**Kick-off: mobile manipulator for machine tending**

Our customer runs its own production halls and repairs its own machines. It wants one robot to carry parts between benches and load them, instead of a fixed arm at every bench. The product is a mobile manipulator: a self-driving base with two driven wheels, a cabinet on top, and a six-axis collaborative arm with camera and gripper. We plan 100 a year.

**Handling**
- Benches are 900 mm high. With the tool pointing down, the arm must reach 500 mm beyond the robot's own side.
- Wrist payload is 4 kg, tool included. Workpieces weigh up to 1.5 kg and are up to 100 mm wide.
- The wrist must take the customer's tools, which fit ISO 9409-1-50-4-M6. Operators change the gripper by hand, without spanners.

**Travel**
- Base and cabinet, with everything fixed to them, stay within 850 × 600 mm. The robot turns on the spot in narrow aisles.
- Mass ready to run: 150 kg at most.
- Speed 1.2 m/s on level indoor floors, with bumps and dips of 10 mm under a wheel. It brakes from full speed within 1 m.
- It works 4 h between charges and charges unattended.

**People nearby**
- It must not tip with the rated load anywhere in the arm's reach.
- The arm stays still while the base travels, and holds its load when power fails.
- An emergency stop is in reach from either side.

**Environment and upkeep**
- The arm meets IP54.
- The customer's technicians replace a failed arm joint or the battery on site, with hand tools.

Processes and suppliers are open.

The designer's answer:

**What the bench asks of the arm**

With the gripper pointing down on a 900 mm bench, the last wrist joint stands 367 mm higher, at 1,267 mm. An arm mounted straight on the 383 mm base has its shoulder at 534 mm. Its two links, 429 and 411.5 mm, then reach √(840² − 733²) = 410 mm sideways. With 106 mm of wrist offset, that is only 250 mm beyond the robot's side. The cabinet therefore also serves as a pedestal. Its deck at 715 mm puts the shoulder at 866 mm, and the same sum gives about 575 mm.

The hardest case for the shoulder is the arm stretched level. With a workpiece in the fingers, the centre of the 4 kg then hangs about 1.14 m out, which is 45 N m. With the arm's own weight I estimate 125 N m.

**Two joint sizes**

One joint size throughout would mean fewer different parts. But a large joint weighs about 4.2 kg and a small one 1.7 kg. One large joint at J5 would add 2.5 × 9.81 × 0.84 = 21 N m at the shoulder, which has 7 N m to spare. So J1 to J3 are large and J4 to J6 small.

- Large: a 1.65 N m motor through a 100:1 strain wave gear at 80 % gives 132 N m. At 3,000 rpm the joint turns at 180°/s.
- Small: the gear is rated at 28 N m. With a workpiece in the fingers, the centre of the 4 kg lies at most 0.32 m from J4, so it asks for 13 N m, plus about 3 for the wrist.

One crossed roller bearing carries each output, 60 × 90 × 13 mm in the large joint. A spaced pair of ball bearings would lengthen the joint. Hollow shafts of 19 and 12 mm bore take the 48 V pair, the fieldbus and the camera line.

**Holding the load without power**

In each joint a sprung pin rises between two spokes of a light steel star on the rotor shaft. The star is clamped between friction linings that slip at 2.2 N m (small: 0.5), so a stop at speed doesn't break it. Through the gear that holds 220 N m at J2. The price is free travel: the rotor can turn up to half a turn before a spoke meets the pin. That is 1.8° at the joint. With the arm stretched, J2 alone lets the fingertips drop 38 mm, and J2 to J4 together about 74 mm, before the pins catch. The star then slips while it stops the fall: at J2, by up to 1.8 × 125 / (220 − 125) = 2.4° more. That can crush a hand, so the brakes need far less free travel. Whether the pins then still catch at full speed, and the spokes withstand it, has to be worked out.

**Turning in the aisle, gripping the floor**

The drive wheels sit at mid-length. The farthest corner then sweeps a radius of about 445 mm. With the wheels 200 mm further back it would be nearly 600 mm. Four castors carry the body.

Rigidly mounted drive wheels would hang free in a 10 mm dip. Each wheel therefore rides on a sprung swing arm. Its axle lies 120 mm behind the pivot, and ±7.5° gives 15 mm up and down. Driving presses the wheel down, and braking eases it. A pivot behind the wheel would do the reverse and lift the chassis in a hard stop. I estimate 220 N of braking grip. A stop at 1.3 m/s² needs about 180 N (195 N at 145 kg) and takes 1.35² / (2 × 1.3) = 0.70 m.

**Staying upright**

Outriggers would cost time at every bench and room in the aisle, so the arm's controller limits tilting moment instead. At full reach with rated load the arm runs at about 30°/s, and at full speed only when drawn in.

The margin depends on weight. With their trail turned inward, the castors stand 158 mm from the middle. The resting arm tilts the base with an estimated 127 N m, and the controller's limit is set at 140 N m. With an aluminium load deck, nominal masses would add up to only 125 kg, and the castors would resist about 130 N m. So the load deck is steel: it weighs 14.8 kg instead of 5.1 kg, and its weight is centred. At the nominal 135 kg plus load the castors carry 915 N and resist 130 + 9.7 × 9.81 × 0.158 = 145 N m. Fully equipped, at about 145 kg, they resist 160 N m. That leaves 5 kg under the brief's limit for heavier tools and the rear scanner. The filled cabinet's mass is an estimate, so the first robot must be weighed before the controller's limit is released.

**Changing and closing the gripper**

Screws at the flange would need a key for each change. An adapter stays on the ISO flange instead, and on it a sprung latch with an 8° wedge grips the tool's stud. A thumb button frees it, and spring contacts carry power and data.

Simple hinged jaws would tilt their faces as they open. Parallelogram links of 55 mm keep the pads parallel and open them 110 mm. A self-locking M6 screw holds the grip without power. At 40 N per pad and a friction of 0.5, the pads hold 40 N, against 15 N for a 1.5 kg part.

**Power, and never both at once**

The battery gives 25.6 V and 72 Ah. The arm peaks at 1,300 W, or at least 51 A from the battery, and the wheels at 50 A. Together they would overload its 80 A fuse. The interlock that people need also solves this: the wheels are enabled only when a coded switch on the deck and the arm's own signal both say "parked". A converter raises the supply to 48 V for the arm. Charging contacts sit under the tail.

A safety scanner looks forward over 240°, and a sprung bumper squeezes a safety edge. The rear has only ultrasonic sensors, so the robot backs at 0.3 m/s. That can still crush someone against a wall, so a second safety scanner must watch the tail. It must not block the battery's way out.

The tool cable runs outside the arm, in loops from the deck to the changer. It is easy to replace, but it can snag, and the controller must keep the joints within its slack.

**Processes for 100 robots**

- Joint housings, links, elbow and foot: sand-cast A356, with bores and couplings machined. Three housings of each size per robot don't justify a die. Cores form the cable ways.
- Chassis: 8 mm aluminium floors, an 8 mm steel load deck and 4 mm folded aluminium walls, all laser-cut.
- Cabinet: 40 × 40 mm extrusions under a 12 mm plate that carries the arm. The ABS panels carry none of the arm's load.
- Base skins: thermoformed 3 mm ABS with routed edges, which asks for draft and soft corners.
- Skin rails, collar and camera pod: printed.
- Gears, bearings, motors, battery, castors, scanner and controllers: bought.

**Assembly and on-site repair**

The base is built first, then the cabinet, the arm from its foot upward, the bumper and the skins. Each joint arrives from the bench complete but for its cap, because its gear is fitted into a warmed casting. On site a technician changes the whole joint. At each of its two couplings, eight M4 screws (small: six M3) lie under a rubber band, and the leads unplug under the caps.

The skins hang on magnets. Behind the rear one, eight screws free two brackets, and the 19 kg battery slides out.

**Check against the brief**

- Reach at the bench: met by the arm's geometry, about 575 mm beyond the side. Whether the tool cable's loops allow it in every direction is to be tested.
- Payload 4 kg: open. J2 needs an estimated 125 of its 132 N m. The margin is only 5 %, so the arm must be weighed too, and J2 tested at full reach.
- Workpieces: width met, 110 mm; grip on 1.5 kg to be tested.
- ISO flange: met, once first the changer and then the adapter are unscrewed. Changing the gripper by hand: met.
- Footprint: met, 768 × 533 mm over isolator key, deck nose and stop buttons. The rear scanner may add up to 82 mm of length.
- Turning on the spot: it takes a circle of about 890 mm, or more if the rear scanner juts out. Whether the aisles allow that must be asked of the customer.
- Mass: not yet certain, 135 kg nominal and about 145 kg equipped, against 150 kg. The cabinet is estimated and the rear scanner comes on top, so the scales must decide.
- Speed: met, 1.35 m/s.
- Bumps and dips of 10 mm: met for the drive wheels, with 15 mm of travel. The 75 mm castors are unsprung and still to be tested.
- Braking within 1 m: 0.70 m worked out, to be tested fully equipped and with scanner delay.
- 4 h per charge: 1,843 Wh at an estimated 400 W is 4.6 h, to be tested. Unattended charging: contacts fitted, docking to be tested with the rear scanner working.
- Not tipping: not yet shown. On nominal masses it is 145 N m against the limit of 140 N m. The margin is small, so the first robot must be weighed and tilted.
- Arm still during travel: met by the interlock.
- Holding without power: not yet met; even at rest, each joint sags by up to 1.8° before its pin catches, and J2 by up to 1.8 + 2.4 = 4.2° in all. A moving joint slips further before it stops; to be tested.
- Emergency stops: met, one on each side and one on the panel.
- IP54: lip seals, cap seals and bands are fitted; to be tested.
- On-site repair: met for whole joints and the battery.
- 100 a year: met by the processes above.

**Next steps**

The model below lacks the shorter free travel and the rear scanner. Each of these steps holds up its release:
1. Shorten the brakes' free travel and test the drop, from rest and from full speed.
2. Weigh the arm and test J2 at full reach, then weigh and tilt the first robot.
3. Place the rear scanner and test it in reverse.

design.py (build123d, millimetres) builds the pieces and their assembly, and ends with product, the parts list, where each made piece names the folder of its shop programs. Its other words: bodies: what moves as one, the first standing still; joins: how the copies of a body hold; joints: a tree, each at 0 in the pose drawn; stops: copies that meet at the end of a range; loops: pins that close a linkage; couples: gears, screws, belts and cables; followers: pushed along until they touch; rolls: how it runs on the floor; springs: their two ends; cables: drawn only; order: each copy with the way it comes from, and how far; show: about six seconds of the product at work; along: threaded on before the wire is fixed; bends: pressed aside as the other moves; yearly: how many are made in a year; spec: the ratings, loads, sizes and flows of such a product; drives: what moves each axis; tools: tool points with their payload. Part 1 of 6:

FILE: design.py
"""Mobile manipulator: a six-axis collaborative arm with camera and gripper, on a cabinet, on a two-wheeled base."""

from collections import defaultdict, namedtuple
from functools import cache
from math import atan2, cos, degrees, hypot, radians, sin, sqrt, tan
from types import SimpleNamespace

from build123d import *


# ---------------------------------------------------------------- axes and pose
BASE_TOP, DECK_TOP, ARM_X, RISER = 383, 715, 14, 6
SHOULDER_HEIGHT, UPPER_ARM, FOREARM, ELBOW_OFFSET, TOOL_FACE = 145, 429, 411.5, 130, 113
POSE = (18, 5.8, 63.8, -64.7, 83, 12)  # J1 to J6, from the arm standing straight up
TRAVEL = (270, 180, 155, 180, 180, 270)  # either way; the controller keeps the arm off the cabinet and off itself
GEAR_RATIO = 100

# ---------------------------------------------------------------- joint modules
# A module's z runs along its axis from the output to the cap, its x along the branch. Sizes in _r are radii.
LARGE = SimpleNamespace(
    name="Large", barrel_r=61, seam_r=60, blend=10, out=77, branch=69, top=76, rim=(2, 62), trim=(22, 65),
    cap_edge=7, dish_r=42, notch=9, post_r=51, post_angles=(45, 135, 225, 315), post_m=3, band=1.5,
    # coupling between modules
    spigot_r=54, socket=10, throat_r=47, ring_m=4, ring_screws=8, ring_length=10,
    # casting
    mouth=-63.5, gear_r=55, wall_r=58, shoulder=-14, lead_hole=14, web=(15, 24), room_r=56.5, tower_r=55.5, pockets=((71, 104),), squeeze=(2.3, 0.8),
    # strain wave gear set CSD-32 with the big bore
    gear_size=32, spline=(110, 9), spline_circle_r=50, cup=22, pitch_r=40.5, boss=(32, 52, 2.5), cup_m=5, cup_screws=14, cup_circle_r=21, cam=8.6,
    # crossed roller bearing RB 6013, seals, and the screws of gear and output
    spline_top=-19, hub_end=-28.1, roller=(60, 90, 13), roller_top=-43, pilot=5.5, lip_seal=(70, 78, 5), nose_seal=(26, 34, 4), cup_length=10,
    gear_m=4, gear_screws=12, gear_circle_r=50, gear_length=50, head_sink=5, spline_screws=slice(3, None, 6), spline_length=12, dowel=4,
    hub_m=5, hub_screws=12, hub_circle_r=25.5, hub_length=20, hub_dowel=(5, 24),
    # motor and shafts
    stator_r=42.5, gap_r=26, stack=(-8.5, 9.5), winding=4.5, bearing=(30, 42, 7), front_bearing=-19, snap_ring=(43.2, 0.8), shaft_bore=23.5, tube=(22, 1.5),
    # brake, encoders and board
    star=(27.5, 29), star_r=46, spoke=(11.5, 5.8, 2.2), spoke_root=7, pin_r=48, pin_angle=180, solenoid=(13, 24),
    washer=0.8, wave=2.5, wave_strip=0.55, wave_turns=3, shim_d=40, clip=(26.6, 1.5), clip_edge=2.4,
    code_r=22, spacers=(18, 10, 12), plate=2, disc_r=55, chord=42, wires=(3.5, 3.5, 2.5), phase=2,
    rated=132, peak=157, speed=180, kick=3.9)
SMALL = SimpleNamespace(
    name="Small", barrel_r=45.5, seam_r=44, blend=5, out=57, branch=49, top=59, rim=(-3, 46), trim=(13, 48.5),
    cap_edge=5, dish_r=28, notch=7, post_r=37, post_angles=(60, 180, 300), post_m=2.5, band=1,
    # coupling between modules
    spigot_r=39.5, socket=8, throat_r=34, ring_m=3, ring_screws=6, ring_length=8,
    # casting
    mouth=-46, gear_r=41, wall_r=44, shoulder=-14, lead_hole=12, web=(7, 16), room_r=41.5, tower_r=41, pockets=(), squeeze=(1.9, 0.7),
    # strain wave gear set CSD-20 with the big bore
    gear_size=20, spline=(70, 6), spline_circle_r=31, cup=14, pitch_r=25.5, boss=(20, 32, 2), cup_m=3, cup_screws=12, cup_circle_r=13, cam=5.2,
    # crossed roller bearing RA 5008, seals, and the screws of gear and output
    spline_top=-17.5, hub_end=-24.2, roller=(50, 66, 8), roller_top=-33, pilot=2.5, lip_seal=(55, 63, 5), nose_seal=(17, 23, 3), cup_length=8,
    gear_m=3, gear_screws=6, gear_circle_r=38, gear_length=35, head_sink=3.5, spline_screws=slice(None), spline_length=8, dowel=3,
    hub_m=4, hub_screws=6, hub_circle_r=20, hub_length=12, hub_dowel=(4, 16),
    # motor and shafts
    stator_r=30, gap_r=18.5, stack=(-8.5, 1.5), winding=4.5, bearing=(20, 32, 7), front_bearing=-18.5, snap_ring=(33, 0.6), shaft_bore=15, tube=(14, 1),
    # brake, encoders and board
    star=(19.2, 20.4), star_r=33, spoke=(10, 5, 2.2), spoke_root=4, pin_r=35, pin_angle=120, solenoid=(11, 20),
    washer=0.5, wave=0.8, wave_strip=0.3, wave_turns=1, shim_d=25, clip=(17, 1.2), clip_edge=1.7,
    code_r=14.5, spacers=(15, 10, 8), plate=1.5, disc_r=40.5, chord=28, wires=(2.5, 2.5, 2), phase=1.5,
    rated=28, peak=54, speed=225, kick=2.3)
JOINTS = (LARGE, LARGE, LARGE, SMALL, SMALL, SMALL)
BOARD, READ_HEAD, CODE_RING, CODE_LIP, CODE_GAP, CODE_SCREW = 1.6, 3.4, 3.2, 0.8, 0.6, 6
LINING, LINING_WIDTH, SHIM, STAR_SPOKES, SPLINE_HOLES, SEAT_WALL, SEAT_LIP, ROTOR_OVERHANG = 0.5, 4, 0.3, 2, 12, 3, 1.2, 0.5
PIN_D, PIN_HEAD_D, PIN_HEAD, PIN_SHANK, PIN_BORE, PIN_REST, PIN_STROKE, PIN_SPRING = 5, 10, 2.5, 15, 25, 0.2, 2.5, (0.35, 4.5, 10.8, 18)
DIAPHRAGM_GAP, CUP_WALL, BEARING_SPRING, CLOCK_PIN, CLOCK_AT, CLOCK_PROUD, CLOCK_SLOT = 1, 0.7, 1, 4, 4, 3, (4.04, 6.5)
HEAT_BLOCK, HEAT_BLOCK_HEIGHT = (-24, 12, 25, 45), 8  # under the large board's bridges
# Sockets on a drive board; how far a mated plug reaches from its socket's pins toward +x, and its height over the board
LARGE.sockets = {"tube power": (-36, -2), "tube data": (-28, 11), "branch power": (18, -14), "branch data": (28, 3), "brake": (-38, 20),
                 "motor": (18, 22), "motor encoder": (33, -29), "output encoder": (-29, -28)}
SMALL.sockets = {"tube power": (-30, -2), "tube data": (-22, 10), "branch power": (5, 16), "branch data": (17, 0.5), "brake": (-29, 18),
                 "motor": (6, -16), "motor encoder": (22, -23), "output encoder": (-28, -16)}
POWER_PLUG, DATA_PLUG, PLUG_HEIGHT = 23, 7, 2.5
BAND_GAP, BAND_STRETCH, CAP_WALL, CAP_DRAFT, CAST_DRAFT = 1, 0.014, 2.4, 1, 1.2
THIN_SHEET, THICK_SHEET, SEAL_SINK, WAVE_PRELOAD = 2, 3, 0.4, 0.2
# On the radius: play of a pilot, of a coupling and of a bonded seat; interference of a press fit and of a bearing seat.
SLIP, SPIGOT_PLAY, BOND, PRESS, BEARING_FIT = 0.02, 0.06, 0.03, 0.02, 0.005
# On the radius: play of the floating bearing and of what centres the gear (H6/h5); interference of a seal's case and of its lip.
CLOSE_FIT, GEAR_FIT, SEAL_CASE, SEAL_LIP = 0.01, 0.005, 0.12, 0.4
CLAMP_GAP = 0.2  # retainer and output hub stand so far clear of spacer and flange, so that their screws clamp the roller bearing's rings
DOWEL_PLAY, DOWEL_FLOAT = 0.2, 1  # room of a dowel in a piece that a pilot centres: across a round hole, and along a radial slot
for j in (LARGE, SMALL):
    j.plate_z = j.web[1] + j.spacers[0]
    j.board_z = j.plate_z + j.plate + j.spacers[1]
    j.post_top = j.board_z + BOARD + j.spacers[2]
    j.shaft_end = j.plate_z - READ_HEAD - CODE_GAP
    j.tube_start = j.socket - j.out + 1
    j.tube_end = j.plate_z + j.plate + READ_HEAD + CODE_GAP + CODE_RING
    j.end_r = j.bearing[0] / 2 - 1
    j.flat = j.end_r - 0.8
    j.cam_top, j.spline_foot, j.cup_floor = j.spline_top - 0.5, j.spline_top - j.spline[1], j.spline_top - j.cup
    j.rear_bearing = j.web[0] - BEARING_SPRING
    j.roller_face, j.roller_r = j.roller_top - j.roller[2], sum(j.roller[:2]) / 4
    j.seal_face, j.spacer_face, j.pilot_end = j.roller_face - j.lip_seal[2], j.roller_face + 3, j.roller_face + j.pilot
    j.nose, j.nose_r = j.pilot_end - j.nose_seal[2], j.nose_seal[0] / 2
    j.skirt = j.mouth + j.out - 0.5
    j.ring_at = j.socket / 2 + 0.5

# ---------------------------------------------------------------- links
FOOT_R, FOOT_RIM, FOOT_LAND, FOOT_SEAT, FOOT_BOLT_R, FOOT_SCOOP, ARM_PLUG = 90, 5, 8, 10, 78, 24, 22
FOOT_DOWEL, FOOT_DOWEL_IN, FOOT_SLOT, SOCKET_FACE, SOCKET_SEAT = (6, 30), 8, 8, 76, 22
FOOT_TOP = SHOULDER_HEIGHT - LARGE.out
UPPER_WAIST, FORE_WAIST, LINK_WALL, ELBOW_BRANCH, ELBOW_FULLNESS = 46, 36, 3.5, 64, 2.3
UPPER_TUBE = UPPER_ARM - 2 * LARGE.branch
FORE_TUBE = FOREARM - ELBOW_BRANCH - SMALL.branch

# ---------------------------------------------------------------- end module, camera and tool; z runs out along J6 from J5
END_R, END_FRONT, END_FLOOR, END_FLAT, SOCKET_Z, SOCKET_ANGLES = 43, 108, 97, 39, 70, (86, 129)
MODULE_FACE, LIGHT_GROOVE = END_FLOOR - 8, (END_R - 1.5, 59.5, 62)
ISO_R, ISO_BOLT_R, ISO_RECESS, ISO_DOWEL = 31.5, 25, 31.5, 6  # ISO 9409-1-50-4-M6
NECK_BACK, NECK_HALF, NECK_TOP, NECK_CABLE_Z, NECK_SCREW_Z = 63, 18, 53, 76, 93
BRACKET_FOOT, BRACKET_BACK, BRACKET_HEEL, BRACKET_HALF = NECK_TOP + 5, END_FRONT - 2, 67, 15
LENS_X, LENS_R, POD_WALL, POD_SIDE, POD_BUTTONS = 76, 14, 3, 32.4, (66, 86)
POD_SCREWS = ((63, -22), (63, 22), (89, -17), (89, 17))
# Rows of the camera pod: z, lower and upper x, half width, lower and upper corner radius.
POD_REAR = ((50, 63, 85, 17, 8, 11), (53, 56, 92, 26, 12, 17), (59, 51.5, 98, 31.5, 14, 22), (68, 49.3, 102, 33.7, 14, 25),
            (81, 49, 103.5, 34, 13, 26), (95, 49, 104, 34, 12, 26), (END_FRONT, 49, 104, 34, 12, 26))
POD_FRONT, POD_CHIN = (POD_REAR[-1], (138, 49, 102.5, 33, 11, 25), (169, 49.5, 99, 31, 10, 24)), (57.5, 164)
TOOL_OFFSET, CHANGER_R, ADAPTER_TOP, CHANGER_TOP, TOOL_PLATE_TOP = 25, 35.5, 129, 143, 151
ADAPTER_FLAT, PLUG_ANGLE, CONNECTOR_PITCH = 1 - TOOL_OFFSET - CHANGER_R, 85, 1  # M8 x 1, IEC 61076-2-104
CONTACT_R, CONTACT, CONTACT_ROOM, LEAD_WAY, YOKE_CABLE_D, YOKE_SCREWS = 23, (8, 4), 6, 4.5, 6, ((-14, -8), (-14, 8), (14, -8), (14, 8))
CHANGER_BORE_R, CHANGER_BOLT_R, CHANGER_DOWELS, STUD_NECK_R, STUD_ROOM = 11, 28, (270, 110), 6, 5
LATCH, LATCH_X, LATCH_HALF, LATCH_EDGE, LATCH_BUTTON, LATCH_STROKE, LATCH_WEDGE, LATCH_RAMP = 5, (-15, 20), 15, 8, (40, 8), 3.5, 8, 5.5
LATCH_PLAY, LATCH_LEAD_IN, LATCH_SPRING = 0.2, 1.5, (0.6, 4.8, 17, 23)

# ---------------------------------------------------------------- gripper; x runs out along the tool, z across its thickness
YOKE_HALF, YOKE_SHEET, YOKE_X, CHEEK_R, CHEEK_SCREW = 37, 4, 173, 21, 10
GRIP_BACK, GRIP_HALF, GRIP_THICK, GRIP_HEAD, GRIP_HEAD_X = 158, 27, 15, 16.5, 236
OUTER_PIVOT, INNER_PIVOT, LINK, LINK_R, LINK_CORE, LINK_PLATE, LINK_COVER, LINK_PIN = (257, 17), (273, 7.5), 55, 4, 14, 2, 1, 3
FINGER_SHUT, FINGER_NOW, FINGER_OPEN, LEVER_LEAD, LEVER, NUT_PIN_Y = -2, 6, 75, -130, 15.5, 7
CORE_PINS, PAD, PAD_FACE, PAD_X, PAD_PIN, PAD_RIM, TIP_END = (17, 31), (30, 20, 3), 5.5, 24, 5, 4.5, 34.5
COVER_X, COVER_HALF, COVER_R, COVER, COVER_PLAY = (196, 238), 7, 17, 0.8, 0.2
GRIP_MOTOR, GRIP_MOTOR_X, SCREW_END, NUT_TAIL, NUT_NOSE, NUT_HALF = 22, (164, 212), 243, 30, 3.5, 6

# ---------------------------------------------------------------- cabinet
CAB_REAR, CAB_FRONT, CAB_Y, PANEL, PLATE, POST, ARM_PLATE = -360, 320, 244, 6, 6, 40, 12
CAB_FLOOR, CAB_CEILING, POST_Y = BASE_TOP + PLATE, DECK_TOP - PLATE, CAB_Y - POST / 2
CORNER_X, MID_X, DECK_SEAMS, NOSE = (CAB_REAR + POST / 2, CAB_FRONT - POST / 2), (-70, 76), (-96, 46), ((340, CAB_Y), (378, 100))
PANEL_SCREW_Z, RAIL_SCREW_X, PANEL_SEAM, PANEL_TONGUE = (425, 548, 672), -161, (55, 96), (462, 634)
VENT, VENT_SLOT, VENT_ARCS = (-207, 548), 10, ((92, -90, 180), (64, 165, 187), (37, -105, 176))  # radius, start, sweep
STOP_AT, STOP_HOLE, CABLE_HOLE, DECK_HOLES = (141, 548), 42, (-132, 0), ((-310, 72), (-310, -28))
HINGE_AT, HINGE_Z, HINGE_SCREW, HINGE_LENGTH = (331, -208), (437, 675), 12, 50
CONSOLE_PLATE, CONSOLE = (-340, -144, -145, 160), (-264, -172, -140, 142)
CONSOLE_STOP, CONSOLE_SCREEN, CONSOLE_BUTTONS = (-196, 100), (-252, -182, -130, -62), ((-244, 105), (-218, -3), (-190, -3), (-246, -3))
SWITCH_AT, SWITCH, SWITCH_SCREW, SWITCH_EDGE, TAG_ANGLE, TAG_R, STRAP_X, TOOL_CABLE = (7, -98), (40, 26, 12), 11, 6, 139, 87, 204, 7
LEAD_COUPLING, COUPLING_AT = (13, 38), (-68, -90)
# Cables through the deck: x and y from the middle of the hole, and diameter.
DECK_LEADS = {"arm": (0, 18, 12), "tool": (-4, 4, TOOL_CABLE), "switch": (0, -22, 5.5), "network out": (6, -13, 5), "network in": (6, -4, 5)}
FAN_AT, FAN, FAN_DEPTH, FAN_SCREW, GUARD = (-130, 555), 92, 25, 41.25, 6
CONTROLLER, CONVERTER, DIN_RAIL, DIN_Y, FEED_HOLE = (-30, 270, -125, 125, 200), (-310, -120, 40, 155, 90), (-320, -110), (-70, -160), (-70, 0)
ISOLATOR_AT, ISOLATOR = (20, 590), (50, 35)  # on the rear panel
# Units on the two rails: y, x, width and height
RAIL_DEVICES = (("Contactor", DIN_Y[0], -298, 45, 95), ("Contactor", DIN_Y[0], -252, 45, 95), ("Main contactor", DIN_Y[0], -206, 45, 95), ("Fuse holder", DIN_Y[0], -152, 22, 70),
                ("Network hub", DIN_Y[1], -298, 30, 100), ("Safety controller", DIN_Y[1], -221, 45, 115), ("Brake chopper", DIN_Y[1], -172, 42, 115))

# ---------------------------------------------------------------- chassis and drive
FLOOR_Z, CHASSIS_PLATE, CHASSIS_END, WALL_Y, WALL, WALL_X, WALL_FLANGE = 100, 8, 310, 154, 4, (-290, 180), 31
FLOOR_TOP, DECK_UNDER, FLANGE_Y = FLOOR_Z + CHASSIS_PLATE, BASE_TOP - CHASSIS_PLATE, 132
WALL_SCREW_X, CAB_SCREWS = (-275, -150, -80, 80, 160), ((-230, 0, 230), (-185, 185))
WHEEL_R, TYRE, TYRE_Y, HUB_WEB, AXLE_R, MOTOR_R, MOTOR_PILOT_R, MOTOR_BOLT_R = 100, 45, (180, 230), (188, 214), 10, 40, 25, 32.5
SWING_Y, PIVOT, PIVOT_R, PIVOT_BOSS, SWING, SWING_STOP = (157, 176), (120, 68), 8, 16, 7.5, 150  # a trailing arm: driving presses the wheel down, braking the castors
MOTOR_END_R, MOTOR_OUTLET = 30, 45  # the cable leaves the motor's end so many degrees above level, and clears the floor at full droop
SPRING_LEVER, SPRING_LEAN, WHEEL_SPRING = 150, 40, (2.5, 22, 65, 100)  # wire, outside, fitted, free
CASTER_AT, CASTER_R, CASTER_TRAIL, CASTER_SCREW, CASTER_PLATE = (200, 178), 37.5, 20, 23, 5
SHELF_Z, SHELF_X, SHELF_SCREWS, BULKHEAD_X, BULKHEAD_SCREWS = 173, (-45, 150), ((-20, 196), (100, 196)), 222, ((160, 260), (160, 320))
BATTERY, CORE, SCANNER_X, SCAN_Z = (-280, -55, 120, 348), (-10, 120, -105, 105, 140), 275, 204
BATTERY_SOCKET, FEED_D, LAMP_HOLE_D = (-100, -64, -62, 62), 50, 20
BRACKET_X, RAIL_Z, RAIL_HALF, RAIL_HEIGHT, LOCATOR_Y, MAGNET_Y = 285, 150, 105, 28, 64, 88
GUIDE_X, GUIDE_Y, GUIDE_R, GUIDE_SOCKET, EDGE_RAIL, EDGE, EDGE_HALF, BUMPER_STROKE = (72, 287), 90, 6, 25, 8, 22, 72, 10
BUMPER_BACK, BUMPER_SPRING, LASER_LEAD_X = GUIDE_X[1] + EDGE_RAIL + EDGE, (1.2, 18, EDGE_RAIL + EDGE - 1, 40), 260
GUIDE_PLAY, GUIDE_FLOAT, SLOT_BUSH_R, GUIDE_EAR = 0.1, 1, 10, 18
TOP_RAIL_Z = FLOOR_TOP + DECK_UNDER - RAIL_Z
SKIN_POSTS, HATCH_POSTS, SKIN_POST = ((-165, 300), (112, 312), (-175, 135), (165, 158)), ((-180, 352), (-135, 352)), 80

# ---------------------------------------------------------------- skins of the base
SKIN_Y, SKIN_LOW, SKIN_TOP, SKIN_WALL, SKIN_GAP, SKIN_DRAFT, SKIN_BAND, SKIN_ROOT = 243, 50, 380, 3, 1.5, 4, 16, 170
SEAM = ((201, SKIN_LOW), (231, 205), (189, SKIN_TOP))  # x, z of the arc between side and end skins
SLOT_LOW, SLOT_TOP, SLOT_START, SLOT_OPEN, SLOT_DEPTH = 180, 226, 104, 120, 10
DISC_Z, DISC_R, RING_R, RING_HOLE_R, SWELL_R, SWELL = 202, 91, 103, 97, 140, 4
HATCH = ((-86, SKIN_TOP), (-113, 338, 30), (-240, 338))
# Rows of an end skin: z, then x and y of its cheek, of its corner and of its nose.
FRONT_ROWS = ((SLOT_TOP, 276, 224, 326, 160, 350, 60), (305, 268, 224, 324, 160, 349, 60), (SKIN_TOP, 250, 222, 317, 158, 344, 60))
BUMPER_ROWS = ((SKIN_LOW, 268, 220, 314, 166, 330, 60), (80, 276, 221, 323, 165, 343, 60), (115, 282, 222, 337, 163, 362, 60),
               (148, 285, 222, 340, 162, 366, 60), (SLOT_LOW, 285, 222, 340, 162, 366, 60))
REAR_ROWS = ((SKIN_LOW, 260, 227, 300, 204, 317, 60), (105, 275, 231, 314, 210, 330, 60), (200, 283, 231, 320, 211, 335, 60),
             (290, 279, 231, 318, 211, 334, 60), (345, 268, 230, 314, 209, 331, 60), (SKIN_TOP, 256, 227, 304, 203, 323, 60))
STRIP, STRIP_LOW, STRIP_LAP, DOOR_SEAM, DOOR_GROOVE = 21, SKIN_LOW + 7, (-16, 8), 12, (1.5, 2)
BUMPER_SEAM = STRIP + 2  # ahead of the side skin's seam; when the bumper is pushed, its edges pass behind the strips
FRONT_ROUNDS, REAR_ROUNDS = (70, 150, 400), (100, 30, 900)
LASER_WINDOW, LASER_Z, SONAR_Y, SONAR_D = (130, 22), 73, 35, 16

# ================================================================ features that many pieces share
UP, DOWN = (0, 0, 1), (0, 0, -1)
PITCH = {2: 0.4, 2.5: 0.45, 3: 0.5, 4: 0.7, 5: 0.8, 6: 1, 7: 0.5, 8: 1.25, 10: 1.5, 16: 1.5}
CLEARANCE = {2: 2.4, 2.5: 2.9, 3: 3.4, 4: 4.5, 5: 5.5, 6: 6.6, 8: 9, 10: 11}
CAP_HEAD = {2: 3.8, 2.5: 4.5, 3: 5.5, 4: 7, 5: 8.5, 6: 10, 8: 13, 10: 16}
HEX_KEY = {2: 1.5, 2.5: 2, 3: 2.5, 4: 3, 5: 4, 6: 5, 8: 6, 10: 8}
SMALL_KEY = {2.5: 1.5, 3: 2, 4: 2.5, 5: 3, 6: 4, 8: 5}
BUTTON_HEAD = {2.5: 4.7, 3: 5.7, 4: 7.6, 5: 9.5, 6: 10.5}
CLINCH = {5: (6.4, 8.7, 2), 6: (8.75, 11, 4)}  # hole, body and height of a clinch nut
Hole = namedtuple("Hole", "at along d depth kind blind sink counterbore pitch", defaults=("drill", False, 0, None, None))


def clear(at, along, m, depth, sunk=False, counterbore=0):
    """Clearance hole for a metric screw, countersunk for ISO 10642 or counterbored for ISO 4762."""
    return Hole(at, along, CLEARANCE[m], depth, sink=2.24 * m * sunk, counterbore=(CAP_HEAD[m] + 0.5, counterbore) if counterbore else None)


def tapped(at, along, m, depth, blind=False, pitch=None):
    return Hole(at, along, m, depth, "tap", blind, pitch=pitch or PITCH[m])


def reamed(at, along, d, depth, blind=False):
    return Hole(at, along, d, depth, "ream", blind)


def pilot(hole):
    """Diameter of the drill that opens a hole, and the depth of its full diameter."""
    if hole.kind == "tap":
        return round(hole.d - hole.pitch + 0.001, 2 if hole.d < 3 else 1), hole.depth + 2 * hole.pitch * hole.blind
    if hole.kind == "ream":
        return round(hole.d - (0.5 if hole.d > 13 else 0.2), 1), hole.depth + 0.5 * hole.blind
    return hole.d, hole.depth


def drill(holes):
    """Cuts holes in the part being built; threads are plain, at their major diameter."""
    cutters = []
    for hole in holes:
        r = hole.d / 2
        mouth = [(r, 0)]
        if hole.sink:
            mouth = [(hole.sink / 2, -2), (hole.sink / 2, 0), (r, hole.sink / 2 - r)]
        if hole.counterbore:
            across, deep = hole.counterbore
            mouth = [(across / 2, 0), (across / 2, deep), (r, deep)]
        d, depth = pilot(hole)
        bottom = [(d / 2, hole.depth), (d / 2, depth), (0, depth + 0.3 * d)] if hole.blind else [(0, hole.depth)]
        points = dict.fromkeys([(0, mouth[0][1]), *mouth, (r, hole.depth), *bottom])
        half = Face(Wire.make_polygon([(x, 0, z) for x, z in points]))
        cutters.append(Plane(hole.at, z_dir=hole.along) * Solid.revolve(half, 360, Axis.Z))
    add(cutters, mode=Mode.SUBTRACT)


def threads(holes):
    return [{"male": False, "d": h.d, "pitch": h.pitch, "from": list(h.at), "to": list(Vector(h.at) + Vector(h.along) * h.depth)}
            for h in holes if h.kind == "tap"]


def stud(m, start, end, pitch=None):
    return [{"male": True, "d": m, "pitch": pitch or PITCH[m], "from": [0, 0, start], "to": [0, 0, end]}]


def polar(r, angle, *z):
    return (r * cos(radians(angle)), r * sin(radians(angle)), *z)


def around(count, first=None):
    """Evenly spaced angles, half a step off the x axis unless the first is given."""
    return [(180 / count if first is None else first) + 360 * k / count for k in range(count)]


def grid(xs, ys):
    return [(x, y) for x in xs for y in ys]


def both(size):
    return (-size, size)


def mirrored(points):
    """Half an outline, closed by its image in the x axis."""
    return [*points, *((x, -y, *rest) for x, y, *rest in reversed(points))]


def corners(points):
    """Each corner of a closed outline, with its size and the directions to its two neighbours."""
    for before, (x, y, *size), after in zip([points[-1], *points], points, [*points[1:], points[0]]):
        corner = Vector(x, y)
        yield corner, sum(size), (Vector(before[:2]) - corner).normalized(), (Vector(after[:2]) - corner).normalized()


def outline(points):
    """A face through corners (x, y) or (x, y, radius)."""
    runs = []
    for corner, r, back, on in corners(points):
        half = radians(back.get_angle(on)) / 2
        runs.append([corner + back * (r / tan(half)), corner + (back + on).normalized() * (r / sin(half) - r), corner + on * (r / tan(half))] if r else [corner])
    edges = []
    for run, following in zip(runs, [*runs[1:], runs[0]]):
        if len(run) == 3:
            edges.append(Edge.make_three_point_arc(*run))
        if (run[-1] - following[0]).length > 1e-4:
            edges.append(Edge.make_line(run[-1], following[0]))
    face = Face(Wire(edges))
    return face if face.normal_at().Z > 0 else -face


def chamfered(points):
    """A turned section through (r, z) or (r, z, chamfer), as plain points."""
    return [(p.X, p.Y) for corner, c, back, on in corners(points) for p in ([corner + back * c, corner + on * c] if c else [corner])]


def turned(section, mode=Mode.ADD, on=Plane.XY):
    """Revolves a section (r, z) about the plane's normal."""
    half = Face(Wire.make_polygon([(r, 0, z) for r, z in chamfered(section)]))
    revolve(on * half, Axis(on.origin, on.z_dir), mode=mode)


def ring(inner, outer, z0, z1, mode=Mode.ADD, on=Plane.XY, edge=0):
    turned([(inner, z0), (outer, z0, edge), (outer, z1, edge), (inner, z1)], mode, on)


def prism(points, z0, z1, mode=Mode.ADD, on=Plane.XY):
    """Extrudes an outline from z0 to z1 along the plane's normal."""
    extrude(on.offset(z0) * outline(points), z1 - z0, on.z_dir, mode=mode)


def oblong(x0, x1, y0, y1, r=0):
    return [(x0, y0, r), (x1, y0, r), (x1, y1, r), (x0, y1, r)]


def block(x0, x1, y0, y1, z0, z1, r=0, mode=Mode.ADD):
    prism(oblong(x0, x1, y0, y1, r), z0, z1, mode)


def upright(x, y):
    return Plane.XY.shift_origin((x, y, 0))


ALONG_X = Plane.YZ  # an outline in y and z
ACROSS = Plane.XZ  # an outline in x and z; its normal is -y


def bent(path, t, y0, y1):
    """Sheet of thickness t, bent at an inside radius t; path is its middle line in x and z."""
    left, right = [], []
    for k, (corner, _, back, on) in enumerate(corners(path)):
        before, after = (on if k == 0 else -back), (-back if k == len(path) - 1 else on)
        side = Vector(-(before + after).Y, (before + after).X) * (t / 2 / (1 + before.dot(after)))
        turn = before.cross(after).Z
        left.append(((corner + side).X, (corner + side).Y, 0 if abs(turn) < 1e-6 else t if turn > 0 else 2 * t))
        right.append(((corner - side).X, (corner - side).Y, 0 if abs(turn) < 1e-6 else 2 * t if turn > 0 else t))
    prism([*left, *reversed(right)], -y1, -y0, on=ACROSS)


# ================================================================ arm: castings, caps and bands
def spigot_section(j, bore_r):
    """The male half of a coupling, on a shoulder at z = 0."""
    return [(bore_r, 0), (j.spigot_r - SPIGOT_PLAY, 0), (j.spigot_r - SPIGOT_PLAY, j.socket - 0.2, 0.5), (bore_r, j.socket - 0.2)]


def clock_hole(j, on):
    return reamed(tuple(on.from_local_coords((j.spigot_r, 0, CLOCK_AT))), tuple(-on.x_dir), CLOCK_PIN - PRESS, j.spigot_r - j.throat_r + 0.5)


def clock_slot(j, mouth):
    """The open slot in a socket that takes the spigot's pin, and so sets the joint's zero."""
    width, depth = CLOCK_SLOT
    prism(oblong(j.spigot_r - 1, j.seam_r + 1, *both(width / 2)), 0, depth, Mode.SUBTRACT, mouth)


def spigot_holes(j, on, bore_r):
    return [*(tapped(tuple(on.from_local_coords(polar(j.spigot_r, a, j.ring_at))), tuple(on.from_local_coords(polar(-1, a, 0)) - on.origin),
                     j.ring_m, j.spigot_r - bore_r + 0.5) for a in around(j.ring_screws)), clock_hole(j, on)]


def socket_holes(j, z):
    """Countersunk holes in the female half of a coupling; the band hides them."""
    return [clear(polar(j.seam_r - j.band - 0.2, a, z), polar(-1, a, 0), j.ring_m, j.seam_r - j.spigot_r, sunk=True) for a in around(j.ring_screws)]


def slant(j, heights):
    """The sloping plane through these heights at the back and at the branch side of the barrel."""
    low, high = heights
    return Plane((0, 0, (low + high) / 2), x_dir=(2 * j.barrel_r, 0, high - low), z_dir=(low - high, 0, 2 * j.barrel_r))


def tee(j):
    """Barrel and branch with their blend, longer than the housing at all three ends."""
    with BuildPart() as body:
        with Locations(Rot(0, 0, 180)):
            Cylinder(j.barrel_r, 4 * j.top)
        extrude(ALONG_X * Rot(0, 0, 90) * Face(Wire.make_circle(j.seam_r)), 2 * j.branch)
        fillet([e for e in body.edges() if e.geom_type not in (GeomType.LINE, GeomType.CIRCLE)], j.blend)
    return body.part


def throat(j, length):
    """The cable way in the branch: it wraps round the motor's wall and opens under the cap."""
    with BuildPart() as way:
        ring(0, j.throat_r, 0, length, on=ALONG_X)
        ring(0, j.wall_r, -j.out, j.web[1], Mode.SUBTRACT)
    return way.part


def housing_bore(j):
    bore, seat_r, seat_top = j.gear_r + GEAR_FIT, j.bearing[1] / 2 + CLOSE_FIT, j.web[0] + j.bearing[2]
    return [(0, j.mouth), (bore + 0.4, j.mouth), (bore, j.mouth + 0.4), (bore, j.shoulder),
            (j.stator_r + BOND, j.shoulder, 0.5), (j.stator_r + BOND, j.stack[1]), (j.stator_r - 1, j.stack[1]), (j.stator_r - 1, j.web[0]),
            (seat_r, j.web[0], 0.5), (seat_r, seat_top), (seat_r - 2, seat_top), (seat_r - 2, j.web[1]), (0, j.web[1])]


def spline_angles(j):
    """Of the short screws that hold the circular spline to its spacer."""
    return around(SPLINE_HOLES)[j.spline_screws]


def gear_angles(j):
    """Of the long screws that hold the gear in the casting; in the large joint they take the spline's other holes."""
    return [a for a in around(j.gear_screws) if a not in spline_angles(j)]


def housing_holes(j):
    return [*(tapped(polar(j.gear_circle_r, a, j.shoulder), UP, j.gear_m, 2.6 * j.gear_m, True) for a in gear_angles(j)),
            reamed(polar(j.gear_circle_r, 0, j.shoulder), UP, j.dowel, 5, True),
            *(tapped(polar(j.post_r, a, j.web[1]), DOWN, j.post_m, 7, True) for a in j.post_angles),
            reamed(polar(j.pin_r, j.pin_angle, j.web[1]), DOWN, PIN_D, PIN_BORE, True),
            Hole((j.wall_r, 0, j.web[0] - 0.5 - j.lead_hole / 2), (-1, 0, 0), j.lead_hole, j.wall_r - j.stator_r + 2),  # the motor's plug passes
            *spigot_holes(j, ALONG_X.offset(j.branch), j.throat_r)]


def housing_pockets(j):
    """Cored recesses in the web and in the wall round the stator."""
    with BuildPart() as pockets:
        revolve(ALONG_X * outline(oblong(j.bearing[1] / 2 + 4, j.stator_r - 2, j.web[1] - 5, j.web[1] + 6, 2.5)), Axis.Z)
        for side, (first, last) in grid(both(1), j.pockets):
            arc = Edge.make_three_point_arc(*(polar(j.room_r - 5.25, side * a) for a in (first, (first + last) / 2, last)))
            with BuildSketch(Plane.XY.offset(j.rim[0])) as slot:
                SlotArc(arc, 9.5)
            extrude(slot.sketch, j.web[1] + 4)
            fillet(pockets.edges(Select.LAST).group_by(Axis.Z)[0], 2.5)
    return pockets.part


def housing(j):
    with BuildPart() as part:
        add(tee(j))
        block(-j.out, j.branch, -j.out, j.out, j.mouth, j.top, mode=Mode.INTERSECT)
        split(bisect_by=slant(j, j.rim), keep=Keep.BOTTOM)
        ring(0, j.tower_r, j.shoulder, j.web[1])
        turned(spigot_section(j, 0), on=ALONG_X.offset(j.branch))
        ring(0, j.room_r, j.web[1], j.top, Mode.SUBTRACT)
        add(throat(j, 2 * j.branch), mode=Mode.SUBTRACT)
        add(housing_pockets(j), mode=Mode.SUBTRACT)
        turned(housing_bore(j), Mode.SUBTRACT)
        drill(housing_holes(j))
    return part.part


def make_large_housing():
    return housing(LARGE)


def make_small_housing():
    return housing(SMALL)


def cap_r(j, z):
    return j.barrel_r - (z - j.trim[0]) * tan(radians(CAP_DRAFT))


def cap_body(j, inset=0):
    """The cap as a full solid that runs on below its rim; with an inset, the room inside it."""
    top, low, seat, half = j.top - inset, j.rim[0] - 5, j.post_top + CAP_WALL - inset, j.notch / 2 + inset * 0.8
    plans = [[(j.post_r - w, -w, w), (j.out, -w), (j.out, w), (j.post_r - w, w, w)] for w in (half - 0.3, half + 0.3)]
    with BuildPart() as notch:
        loft([Pos(0, 0, z) * outline(plan) for z, plan in zip((seat, j.top + 2), plans)], ruled=True)
        fillet(notch.faces().sort_by(Axis.Z)[0].edges(), CAP_WALL / 4)
    with BuildPart() as body:
        section = outline([(0, low), (cap_r(j, low) - inset, low), (cap_r(j, top) - inset, top, j.cap_edge - inset),
                           (j.dish_r + 4, top, 3), (j.dish_r + 1, top - 1.4, 1.5), (j.dish_r - 1, top - 0.6, 2), (0, top - 0.6)])
        revolve(ACROSS * section, Axis.Z)
        add([Rot(0, 0, a) * notch.part for a in j.post_angles], mode=Mode.SUBTRACT)
        if inset:
            fillet(body.edges(Select.NEW), CAP_WALL / 4)
    return body.part


def cap(j):
    with BuildPart() as part:
        add(cap_body(j))
        add(cap_body(j, CAP_WALL), mode=Mode.SUBTRACT)
        split(bisect_by=slant(j, j.trim))
        drill([clear(polar(j.post_r, a, j.post_top), UP, j.post_m, CAP_WALL) for a in j.post_angles])
    return part.part


def make_large_cap():
    return cap(LARGE)


def make_small_cap():
    return cap(SMALL)


def seal_top(j):
    return slant(j, [height + squeeze for height, squeeze in zip(j.trim, j.squeeze)])


def cap_seal(j):
    """The pale wedge between housing and cap, at its free height: the cap squeezes it by 10 % at the back and 21 % at the branch."""
    with BuildPart() as part:
        turned([(j.room_r, -j.top), (cap_r(j, -j.top), -j.top), (cap_r(j, j.top), j.top), (j.room_r, j.top)])
        split(bisect_by=slant(j, j.rim))
        split(bisect_by=seal_top(j), keep=Keep.BOTTOM)
    return part.part


def make_large_cap_seal():
    return cap_seal(LARGE)


def make_small_cap_seal():
    return cap_seal(SMALL)


def band_wall(j):
    return round(j.band + BAND_STRETCH * (j.seam_r - j.band), 1)


def band(j):
    """At its free size; it is stretched by 1.4 % over the coupling's screws."""
    with BuildPart() as part:
        ring(j.seam_r - band_wall(j), j.seam_r, BAND_GAP, j.skirt)
    return part.part


def make_large_band():
    return band(LARGE)


def make_small_band():
    return band(SMALL)


def foot_body(stock=0):
    plans = [[(FOOT_BOLT_R - w, -w, w), (2 * FOOT_R, -w), (2 * FOOT_R, w), (FOOT_BOLT_R - w, w, w)] for w in (FOOT_SCOOP / 2, FOOT_SCOOP / 2 + 3)]
    with BuildPart() as scoop:
        loft([Pos(0, 0, z) * outline(plan) for z, plan in zip((FOOT_SEAT + 1.5, FOOT_TOP), plans)], ruled=True)
        fillet(scoop.faces().sort_by(Axis.Z)[0].edges(), 2)
    with BuildPart() as body:
        turned([(0, -stock), (FOOT_R, -stock), (FOOT_R - 0.2, FOOT_RIM), (LARGE.seam_r + 2, FOOT_TOP - FOOT_LAND), (0, FOOT_TOP - FOOT_LAND)])
        add([Rot(0, 0, a) * scoop.part for a in around(4)], mode=Mode.SUBTRACT)
    return body.part


FOOT_ROOM = [(0, -2), (62, -2), (55, FOOT_TOP - FOOT_LAND - 4), (LARGE.throat_r, FOOT_TOP - 2), (LARGE.throat_r, FOOT_TOP + 30), (0, FOOT_TOP + 30)]
FOOT_CABLE = tapped((-SOCKET_FACE, 0, 20), (1, 0, 0), 16, 20)
FOOT_DOWEL_HOLES = [reamed((0, y, 0), UP, FOOT_DOWEL[0] + SLIP, FOOT_DOWEL_IN + 1, True) for y in both(FOOT_BOLT_R)]
FOOT_LOCATOR, FOOT_CLOCK = FOOT_DOWEL_HOLES


def foot_bolt_holes():
    return [Hole(polar(FOOT_BOLT_R, a, FOOT_SEAT + 1.5), DOWN, CLEARANCE[10], FOOT_SEAT + 1.5, counterbore=(20, 1.5)) for a in around(4)]


def foot_slot():
    """One dowel places the foot by a round hole; the other only clocks it, in a slot that points at the first."""
    with BuildSketch() as slot:
        with Locations(FOOT_CLOCK.at):
            SlotOverall(FOOT_SLOT, FOOT_CLOCK.d, rotation=90)
    return slot.sketch


def make_foot():
    with BuildPart() as part:
        add(foot_body())
        ring(0, LARGE.seam_r, FOOT_TOP - FOOT_LAND, FOOT_TOP)
        turned(spigot_section(LARGE, 0), on=Plane.XY.offset(FOOT_TOP))
        turned(FOOT_ROOM, Mode.SUBTRACT)
        ring(0, SOCKET_SEAT / 2, SOCKET_FACE - FOOT_R, 0, Mode.SUBTRACT, Plane(FOOT_CABLE.at, z_dir=FOOT_CABLE.along))
        extrude(foot_slot(), FOOT_CLOCK.depth, mode=Mode.SUBTRACT)
        drill([*foot_bolt_holes(), FOOT_CABLE, FOOT_LOCATOR, *spigot_holes(LARGE, Plane.XY.offset(FOOT_TOP), LARGE.throat_r)])
    return part.part


def make_arm_socket():
    with BuildPart() as part:
        turned([(0, -FOOT_CABLE.depth), (8, -FOOT_CABLE.depth, 1), (8, 0), (10, 0), (10, ARM_PLUG, 2), (0, ARM_PLUG)])
    return part.part


def waisted(end_r, waist_r, z0, z1, mode=Mode.ADD):
    with BuildSketch(ACROSS) as half:
        with BuildLine():
            ThreePointArc((end_r, z0), (waist_r, (z0 + z1) / 2), (end_r, z1))
            Polyline((end_r, z1), (0, z1), (0, z0), (end_r, z0))
        make_face()
    revolve(half.sketch, Axis.Z, mode=mode)


def link_end(j):
    """The turned socket at each end of a link tube."""
    groove, bore = j.seam_r - j.band, j.spigot_r - 2
    return [(j.spigot_r, 0, 0.5), (groove, 0, 0.4), (groove, j.skirt), (j.seam_r, j.skirt),
            (j.seam_r, j.skirt + 2), (bore, j.skirt + 2), (bore, j.socket), (j.spigot_r, j.socket)]


def link_room(j, length, waist):
    start, wide = j.skirt + 8, j.seam_r - LINK_WALL - 1.5
    with BuildPart() as room:
        waisted(wide, waist - LINK_WALL, start, length - start)
        for end in (Plane.XY, Plane((0, 0, length), z_dir=DOWN)):
            turned([(0, -25), (j.spigot_r - 2, -25), (j.spigot_r - 2, j.skirt + 2), (wide, start), (0, start)], on=end)
    return room.part


def link_holes(j, length):
    return [*socket_holes(j, j.ring_at), *socket_holes(j, length - j.ring_at)]


def link_mouths(j, length):
    """Both ends of a link tube, each with its x toward the slot."""
    return Plane.XY, Plane((0, 0, length), (-1 if j is LARGE else 1, 0, 0), DOWN)


def link_tube(j, length, waist):
    with BuildPart() as part:
        waisted(j.seam_r, waist, j.skirt + 2, length - j.skirt - 2)
        add(link_room(j, length, waist), mode=Mode.SUBTRACT)
        for end in link_mouths(j, length):
            turned(link_end(j), on=end)
            clock_slot(j, end)
        drill(link_holes(j, length))
    return part.part


def make_upper_arm():
    return link_tube(LARGE, UPPER_TUBE, UPPER_WAIST)


def make_forearm():
    return link_tube(SMALL, FORE_TUBE, FORE_WAIST)


ELBOW_FACE = ELBOW_OFFSET - LARGE.out

def elbow_body(inset=0):
    """A quarter bend that narrows from the elbow joint to the forearm; with an inset, the room inside it."""
    corner, sections = Vector(ELBOW_BRANCH, 0, ELBOW_FACE), []
    for angle in range(0, 91, 15):
        c, s = polar(1, angle)
        fullness = (c ** ELBOW_FULLNESS + s ** ELBOW_FULLNESS) ** (-1 / ELBOW_FULLNESS)
        inner, outer = (corner - Vector((ELBOW_BRANCH + side * LARGE.seam_r) * c, 0, (ELBOW_FACE + side * SMALL.seam_r) * s) * k for side, k in ((-1, 1), (1, fullness)))
        across = inner - outer
        sections.append(Plane((inner + outer) / 2, across, across.cross(Vector(0, 1, 0))) * Face(Wire.make_circle(across.length / 2 - inset)))
    with BuildPart() as body:
        loft(sections)
    return body.part


def elbow_room():
    with BuildPart() as room:
        add(elbow_body(LINK_WALL + 0.5))
        block(-100, ELBOW_BRANCH - 5, -100, 100, -100, ELBOW_FACE - 5, mode=Mode.INTERSECT)
        ring(0, LARGE.throat_r, ELBOW_FACE - 8, ELBOW_FACE + 40)
        ring(0, SMALL.throat_r, ELBOW_BRANCH - 8, ELBOW_BRANCH + 40, on=ALONG_X)
    return room.part


def elbow_holes():
    return [*spigot_holes(LARGE, Plane.XY.offset(ELBOW_FACE), LARGE.throat_r), *spigot_holes(SMALL, ALONG_X.offset(ELBOW_BRANCH), SMALL.throat_r)]


def make_elbow():
    with BuildPart() as part:
        add(elbow_body())
        turned(spigot_section(LARGE, 0), on=Plane.XY.offset(ELBOW_FACE))
        turned(spigot_section(SMALL, 0), on=ALONG_X.offset(ELBOW_BRANCH))
        add(elbow_room(), mode=Mode.SUBTRACT)
        drill(elbow_holes())
    return part.part


# ================================================================ inside a joint module
def flange_section(j):
    """Its pilot lies in the crossed roller bearing and holds the nose seal; the lip seal runs on the middle of its land."""
    lip, groove, tube_r, land_r, seal_r = -j.out, j.seam_r - j.band, j.tube[0] / 2, j.lip_seal[0] / 2, j.nose_seal[1] / 2
    back, pilot_r = j.seal_face - 0.5, j.roller[0] / 2 - GEAR_FIT
    step = [(j.gear_r - 0.7, lip + j.skirt), (j.gear_r - 0.7, back, 0.4)] if j is LARGE else []
    return [(j.spigot_r, lip, 0.5), (j.seam_r, lip, 0.2), (j.seam_r, lip + BAND_GAP), (groove, lip + BAND_GAP), (groove, lip + j.skirt), *step,
            (land_r, back), (land_r, j.roller_face, 0.5), (pilot_r, j.roller_face), (pilot_r, j.pilot_end, 0.4), (seal_r, j.pilot_end, 0.3), (seal_r, j.nose),
            (seal_r - 1.5, j.nose), (seal_r - 1.5, j.nose - 1), (tube_r + BOND, j.nose - 1, 0.4), (tube_r + BOND, j.tube_start),
            (tube_r - j.tube[1], j.tube_start), (tube_r - j.tube[1], lip + j.socket, 0.4), (j.spigot_r, lip + j.socket)]


def hub_angles(j):
    """The screws share their circle with two dowels, which lie on x."""
    return [a for a in around(j.hub_screws + 2, 0) if a % 180]


def hub_holes(j):
    floor = j.socket - j.out
    return [clear(polar(j.hub_circle_r, a, floor), UP, j.hub_m, j.pilot_end - floor, counterbore=j.hub_m) for a in hub_angles(j)]


def flange_holes(j):
    floor = j.socket - j.out
    return [*hub_holes(j), *(reamed((x, 0, floor), UP, j.hub_dowel[0] - PRESS, j.pilot_end - floor) for x in both(j.hub_circle_r))]


def flange_socket_holes(j):
    """Their countersinks begin at the rim, and notch it."""
    rise = j.band + 0.2
    return [h._replace(at=tuple(Vector(h.at) - Vector(h.along) * rise), depth=h.depth + rise, sink=h.sink + 2 * rise) for h in socket_holes(j, j.ring_at - j.out)]


def gear_holes(j, z0, z1, counterbore=0):
    return [clear(polar(j.gear_circle_r, a, z0), UP, j.gear_m, z1 - z0, counterbore=counterbore) for a in gear_angles(j)]


def output_hub_section(j):
    """It centres the flexspline; its rim and the output flange hold the crossed roller bearing's inner ring between them."""
    bore, seat_r, rim_r, pilot_r = j.end_r, j.roller[0] / 2 + BEARING_FIT, j.lip_seal[0] / 2 - 0.5, j.boss[0] / 2 - GEAR_FIT
    foot, top = j.pilot_end + CLAMP_GAP, j.cup_floor + j.boss[2] - 0.3
    return [(bore, foot), (seat_r, foot, 0.4), (seat_r, j.roller_top), (rim_r, j.roller_top), (rim_r, j.cup_floor), (pilot_r, j.cup_floor), (pilot_r, top, 0.3), (bore, top)]


def output_hub_holes(j):
    top, depth = j.cup_floor, j.cup_floor - j.pilot_end
    return [*(tapped(polar(j.cup_circle_r, a, top), DOWN, j.cup_m, depth) for a in around(j.cup_screws)),
            *(tapped(polar(j.hub_circle_r, a, top), DOWN, j.hub_m, depth) for a in hub_angles(j)),
            *(reamed((x, 0, top), DOWN, j.hub_dowel[0] + SLIP, depth) for x in both(j.hub_circle_r))]


def output_hub(j):
    with BuildPart() as part:
        turned(output_hub_section(j))
        drill(output_hub_holes(j))
    return part.part


def retainer_section(j):
    """It clamps the crossed roller bearing's outer ring, is centred by it and carries the lip seal."""
    seal_r, seat_r, outer, back = j.lip_seal[1] / 2, j.roller[1] / 2 + SLIP, j.gear_r - 0.2, j.spacer_face - CLAMP_GAP
    nose_r, step = j.gear_circle_r - j.gear_m, j.seal_face + j.head_sink
    front = [(outer, j.seal_face)] if j is LARGE else [(nose_r, j.seal_face, 0.3), (nose_r, step), (outer, step)]
    return [(seal_r, j.seal_face, 0.4), *front, (outer, back, 0.3), (seat_r, back, 0.3), (seat_r, j.roller_face), (seal_r, j.roller_face)]


def retainer_holes(j):
    """The screws' heads lie in counterbores of the large retainer, and on a step of the small one."""
    return gear_holes(j, j.seal_face, j.spacer_face, j.head_sink) if j is LARGE else gear_holes(j, j.seal_face + j.head_sink, j.spacer_face)


def retainer(j):
    with BuildPart() as part:
        turned(retainer_section(j))
        drill(retainer_holes(j))
    return part.part


def output_flange(j):
    with BuildPart() as part:
        turned(flange_section(j))
        clock_slot(j, Plane.XY.offset(-j.out))
        drill([*flange_holes(j), *flange_socket_holes(j)])
    return part.part


def output_tube_section(j):
    outer, inner = j.tube[0] / 2, j.tube[0] / 2 - j.tube[1]
    return [(inner, j.tube_start), (outer, j.tube_start, 0.3), (outer, j.tube_end, 0.3), (inner, j.tube_end)]


def output_tube(j):
    with BuildPart() as part:
        turned(output_tube_section(j))
    return part.part


def snap_groove(j):
    """Radius and both flanks of the groove whose ring holds the front bearing against its lip."""
    z = j.front_bearing + j.bearing[2]
    return j.snap_ring[0] / 2, z, z + j.snap_ring[1] + 0.1


def bearing_plate_section(j):
    """It is centred by the same bore of the casting as the gear."""
    seat_r, lip, (groove_r, z0, z1) = j.bearing[1] / 2 - BEARING_FIT, j.front_bearing - SEAT_LIP, snap_groove(j)
    boss_r, top = j.bearing[1] / 2 + SEAT_WALL, z1 + SEAT_LIP
    return [(seat_r - 2, lip), (boss_r, lip), (boss_r, j.spline_top), (j.gear_r, j.spline_top, 0.3), (j.gear_r, j.shoulder, 0.4), (boss_r, j.shoulder), (boss_r, top, 0.3),
            (seat_r, top, 0.3), (seat_r, z1), (groove_r, z1), (groove_r, z0), (seat_r, z0), (seat_r, j.front_bearing), (seat_r - 2, j.front_bearing)]


def bearing_plate_holes(j):
    return [*gear_holes(j, j.spline_top, j.shoulder), Hole((j.gear_circle_r, 0, j.spline_top), UP, j.dowel + DOWEL_PLAY, j.shoulder - j.spline_top)]


def bearing_plate(j):
    with BuildPart() as part:
        turned(bearing_plate_section(j))
        drill(bearing_plate_holes(j))
    return part.part


def gear_spacer_section(j):
    """It seats the crossed roller bearing. The large circular spline lies on its end, the small one in a pocket."""
    bore, seat_r, relief_r, pocket_r = j.pitch_r + 2, j.roller[1] / 2 + GEAR_FIT, j.roller_r + 1, j.spline[0] / 2 + GEAR_FIT
    if j is LARGE:
        back = [(j.gear_r, j.spline_foot, 0.4), (bore, j.spline_foot, 0.4), (bore, j.roller_top)]
    else:
        back = [(j.gear_r, j.spline_top, 0.4), (pocket_r, j.spline_top, 0.3), (pocket_r, j.spline_foot), (bore, j.spline_foot, 0.4),
                (bore, j.roller_top + 0.5), (relief_r, j.roller_top + 0.5), (relief_r, j.roller_top)]
    return [(seat_r, j.roller_top), (seat_r, j.spacer_face, 0.4), (j.gear_r, j.spacer_face), *back]


def gear_dowel_hole(j):
    return reamed((j.gear_circle_r, 0, j.spline_top), DOWN, j.dowel + SLIP, LARGE.spline[1], True)


def gear_spacer_holes(j):
    return [*gear_holes(j, j.spacer_face, j.spline_foot if j is LARGE else j.spline_top), *[gear_dowel_hole(j)] * (j is SMALL),
            *(tapped(polar(j.spline_circle_r, a, j.spline_foot), DOWN, j.gear_m, 2.2 * j.gear_m, True) for a in spline_angles(j))]


def gear_spacer(j):
    with BuildPart() as part:
        turned(gear_spacer_section(j))
        drill(gear_spacer_holes(j))
    return part.part


def clip_grooves(j):
    """Radius and both flanks of the circlip grooves at the wave generator and at the brake, DIN 471."""
    return [(j.clip[0] / 2, top - j.clip[1] - 0.1, top) for top in (j.hub_end, j.star[1] + LINING + j.washer + j.wave + SHIM + j.clip[1])]


def shaft_flats(j):
    """Distance from the axis and span of the two pairs of flats: they drive the wave generator and the brake's slip washers."""
    return [(j.nose_r + 0.1, j.hub_end - j.clip[1] - j.clip_edge - 1, j.front_bearing + 0.2), (j.flat, j.star[0] - LINING - j.washer, j.shaft_end)]


def rotor_shaft_section(j):
    journal, seat, body, bore, end = j.bearing[0] / 2 + BEARING_FIT, j.end_r + BEARING_FIT, j.bearing[0] / 2 + 1.5, j.shaft_bore / 2, j.end_r - SLIP
    shoulder, collar, ((_, hub, step), (_, tail, _)) = j.front_bearing + j.bearing[2], j.stack[1] + ROTOR_OVERHANG, shaft_flats(j)
    front, rear = ([(land, z0), (r, z0), (r, z1), (land, z1)] for (r, z0, z1), land in zip(clip_grooves(j), (seat, end)))
    return [(bore, j.nose), (j.nose_r, j.nose, 0.5), (j.nose_r, hub), (seat, hub + 1), *front, (seat, step), (journal, step, 0.3), (journal, shoulder),
            (body, shoulder, 0.3), (body, collar), (body + 1.5, collar), (body + 1.5, collar + 2), (body, collar + 2), (body, j.rear_bearing),
            (journal, j.rear_bearing), (journal, tail, 0.3), (end, tail), *rear, (end, j.shaft_end, 0.4), (bore, j.shaft_end)]


def rotor_shaft(j):
    with BuildPart() as part:
        turned(rotor_shaft_section(j))
        for side, (flat, *span) in grid(both(1), shaft_flats(j)):
            block(side * flat, side * j.star_r, -j.end_r, j.end_r, *span, mode=Mode.SUBTRACT)
    return part.part


def flatted_bore(r, flat):
    with BuildSketch() as bore:
        Circle(r)
        Rectangle(2 * flat, 3 * r, mode=Mode.INTERSECT)
    return bore.sketch


def slip_washer(j):
    with BuildPart() as part:
        ring(0, j.end_r + LINING_WIDTH, 0, j.washer)
        extrude(flatted_bore(j.end_r + 0.1, j.flat + 0.1), j.washer, mode=Mode.SUBTRACT)
    return part.part


def brake_star(j):
    """It is pinched between the lined slip washers. Should the pin rise at speed, a spoke springs, the light star stops and the rotor slips on."""
    hub, (root, waist, tip) = j.end_r + LINING_WIDTH, j.spoke
    start = hub - 2.5
    with BuildPart() as part:
        with BuildSketch(Plane.XY.offset(j.star[0])) as star:
            Circle(hub)
            with PolarLocations(0, STAR_SPOKES, j.pin_angle + 180 / STAR_SPOKES):  # the spokes taper for an even stress
                add(outline(mirrored([(start, -root / 2), ((start + 2 * j.star_r) / 3, -waist / 2, 20), (j.star_r, -tip / 2, 0.8)])))
            fillet([v for v in star.vertices() if abs(v.Y) > 0.1 and hypot(v.X, v.Y) < hub + 1], j.spoke_root)
            Circle(j.end_r + 0.1, mode=Mode.SUBTRACT)
        extrude(amount=j.star[1] - j.star[0])
    return part.part


BRAKE_PIN = [(0, -PIN_SHANK), (PIN_D / 2 - 0.025, -PIN_SHANK, 0.3), (PIN_D / 2 - 0.025, 0), (PIN_HEAD_D / 2, 0), (PIN_HEAD_D / 2, PIN_HEAD, 0.4), (0, PIN_HEAD)]


def make_brake_pin():
    with BuildPart() as part:
        turned(BRAKE_PIN)
    return part.part


def coil_spring(wire, outside, fitted, free):
    with BuildPart() as part:
        ring(outside / 2 - wire, outside / 2, 0, fitted)
    return part.part


def make_brake_spring():
    return coil_spring(*PIN_SPRING)


def head_screws(j, z):
    return [polar(j.code_r + 4.5, a, z) for a in (245, 285)]


HEAT_BLOCK_Z = LARGE.plate_z + LARGE.plate
HEAT_BLOCK_SCREWS = [clear((x, sum(HEAT_BLOCK[2:]) / 2, LARGE.plate_z), UP, 3, LARGE.plate) for x in (HEAT_BLOCK[0] + 6, HEAT_BLOCK[1] - 6)]
HEAT_BLOCK_THREADS = [tapped((*h.at[:2], HEAT_BLOCK_Z), UP, 3, HEAT_BLOCK_HEIGHT) for h in HEAT_BLOCK_SCREWS]


def make_heat_block():
    """It leads the bridges' heat from the gap pad to the encoder plate, whose aluminium spacers stand on the casting."""
    return plate(oblong(*HEAT_BLOCK, 3), HEAT_BLOCK_Z, HEAT_BLOCK_Z + HEAT_BLOCK_HEIGHT, HEAT_BLOCK_THREADS)


def make_gap_pad():
    with BuildPart() as part:
        block(*HEAT_BLOCK, HEAT_BLOCK_Z + HEAT_BLOCK_HEIGHT, LARGE.board_z + 0.3)
    return part.part


def encoder_plate_holes(j):
    top = j.plate_z + j.plate
    return [*(clear(polar(j.post_r, a, top), DOWN, j.post_m, j.plate) for a in j.post_angles), *(clear(at, DOWN, 2, j.plate) for at in head_screws(j, top)),
            tapped(polar(j.pin_r, j.pin_angle, top), DOWN, 7, j.plate), reamed((0, 0, top), DOWN, j.tube[0] + 2, j.plate), *HEAT_BLOCK_SCREWS * (j is LARGE)]


def flatted_disc(j):
    """Outline of encoder plate and board; the leads pass the flat."""
    with BuildSketch() as flat:
        Circle(j.disc_r)
        split(bisect_by=ALONG_X.offset(j.chord), keep=Keep.BOTTOM)
    return flat.sketch


def encoder_plate(j):
    with BuildPart() as part:
        extrude(Pos(0, 0, j.plate_z) * flatted_disc(j), j.plate)
        drill(encoder_plate_holes(j))
    return part.part


def drive_board(j):
    half = j.solenoid[0] / 2 + 0.5
    with BuildPart() as part:
        with BuildSketch():
            add(flatted_disc(j))
            Circle(j.tube[0] / 2, mode=Mode.SUBTRACT)
            with Locations(*(polar(j.post_r, a) for a in j.post_angles)):
                Circle(j.post_m / 2 + 0.1, mode=Mode.SUBTRACT)
            with Locations(polar(j.pin_r + 10, j.pin_angle)):
                SlotCenterToCenter(20, 2 * half, j.pin_angle, mode=Mode.SUBTRACT)
        extrude(amount=BOARD)
    return part.part


def make_large_output_flange():
    return output_flange(LARGE)


def make_small_output_flange():
    return output_flange(SMALL)


def make_large_output_hub():
    return output_hub(LARGE)


def make_small_output_hub():
    return output_hub(SMALL)


def make_large_retainer():
    return retainer(LARGE)


def make_small_retainer():
    return retainer(SMALL)


def make_large_output_tube():
    return output_tube(LARGE)


def make_small_output_tube():
    return output_tube(SMALL)


def make_large_bearing_plate():
    return bearing_plate(LARGE)


def make_small_bearing_plate():
    return bearing_plate(SMALL)


def make_large_gear_spacer():
    return gear_spacer(LARGE)


def make_small_gear_spacer():
    return gear_spacer(SMALL)


def make_large_slip_washer():
    return slip_washer(LARGE)


def make_small_slip_washer():
    return slip_washer(SMALL)


def make_large_rotor_shaft():
    return rotor_shaft(LARGE)


def make_small_rotor_shaft():
    return rotor_shaft(SMALL)


def make_large_brake_star():
    return brake_star(LARGE)


def make_small_brake_star():
    return brake_star(SMALL)


def make_large_encoder_plate():
    return encoder_plate(LARGE)


def make_small_encoder_plate():
    return encoder_plate(SMALL)


def make_large_drive_board():
    return drive_board(LARGE)


def make_small_drive_board():
    return drive_board(SMALL)


def plain_ring(inner, outer, z0, z1, edge=0):
    with BuildPart() as part:
        ring(inner, outer, z0, z1, edge=edge)
    return part.part
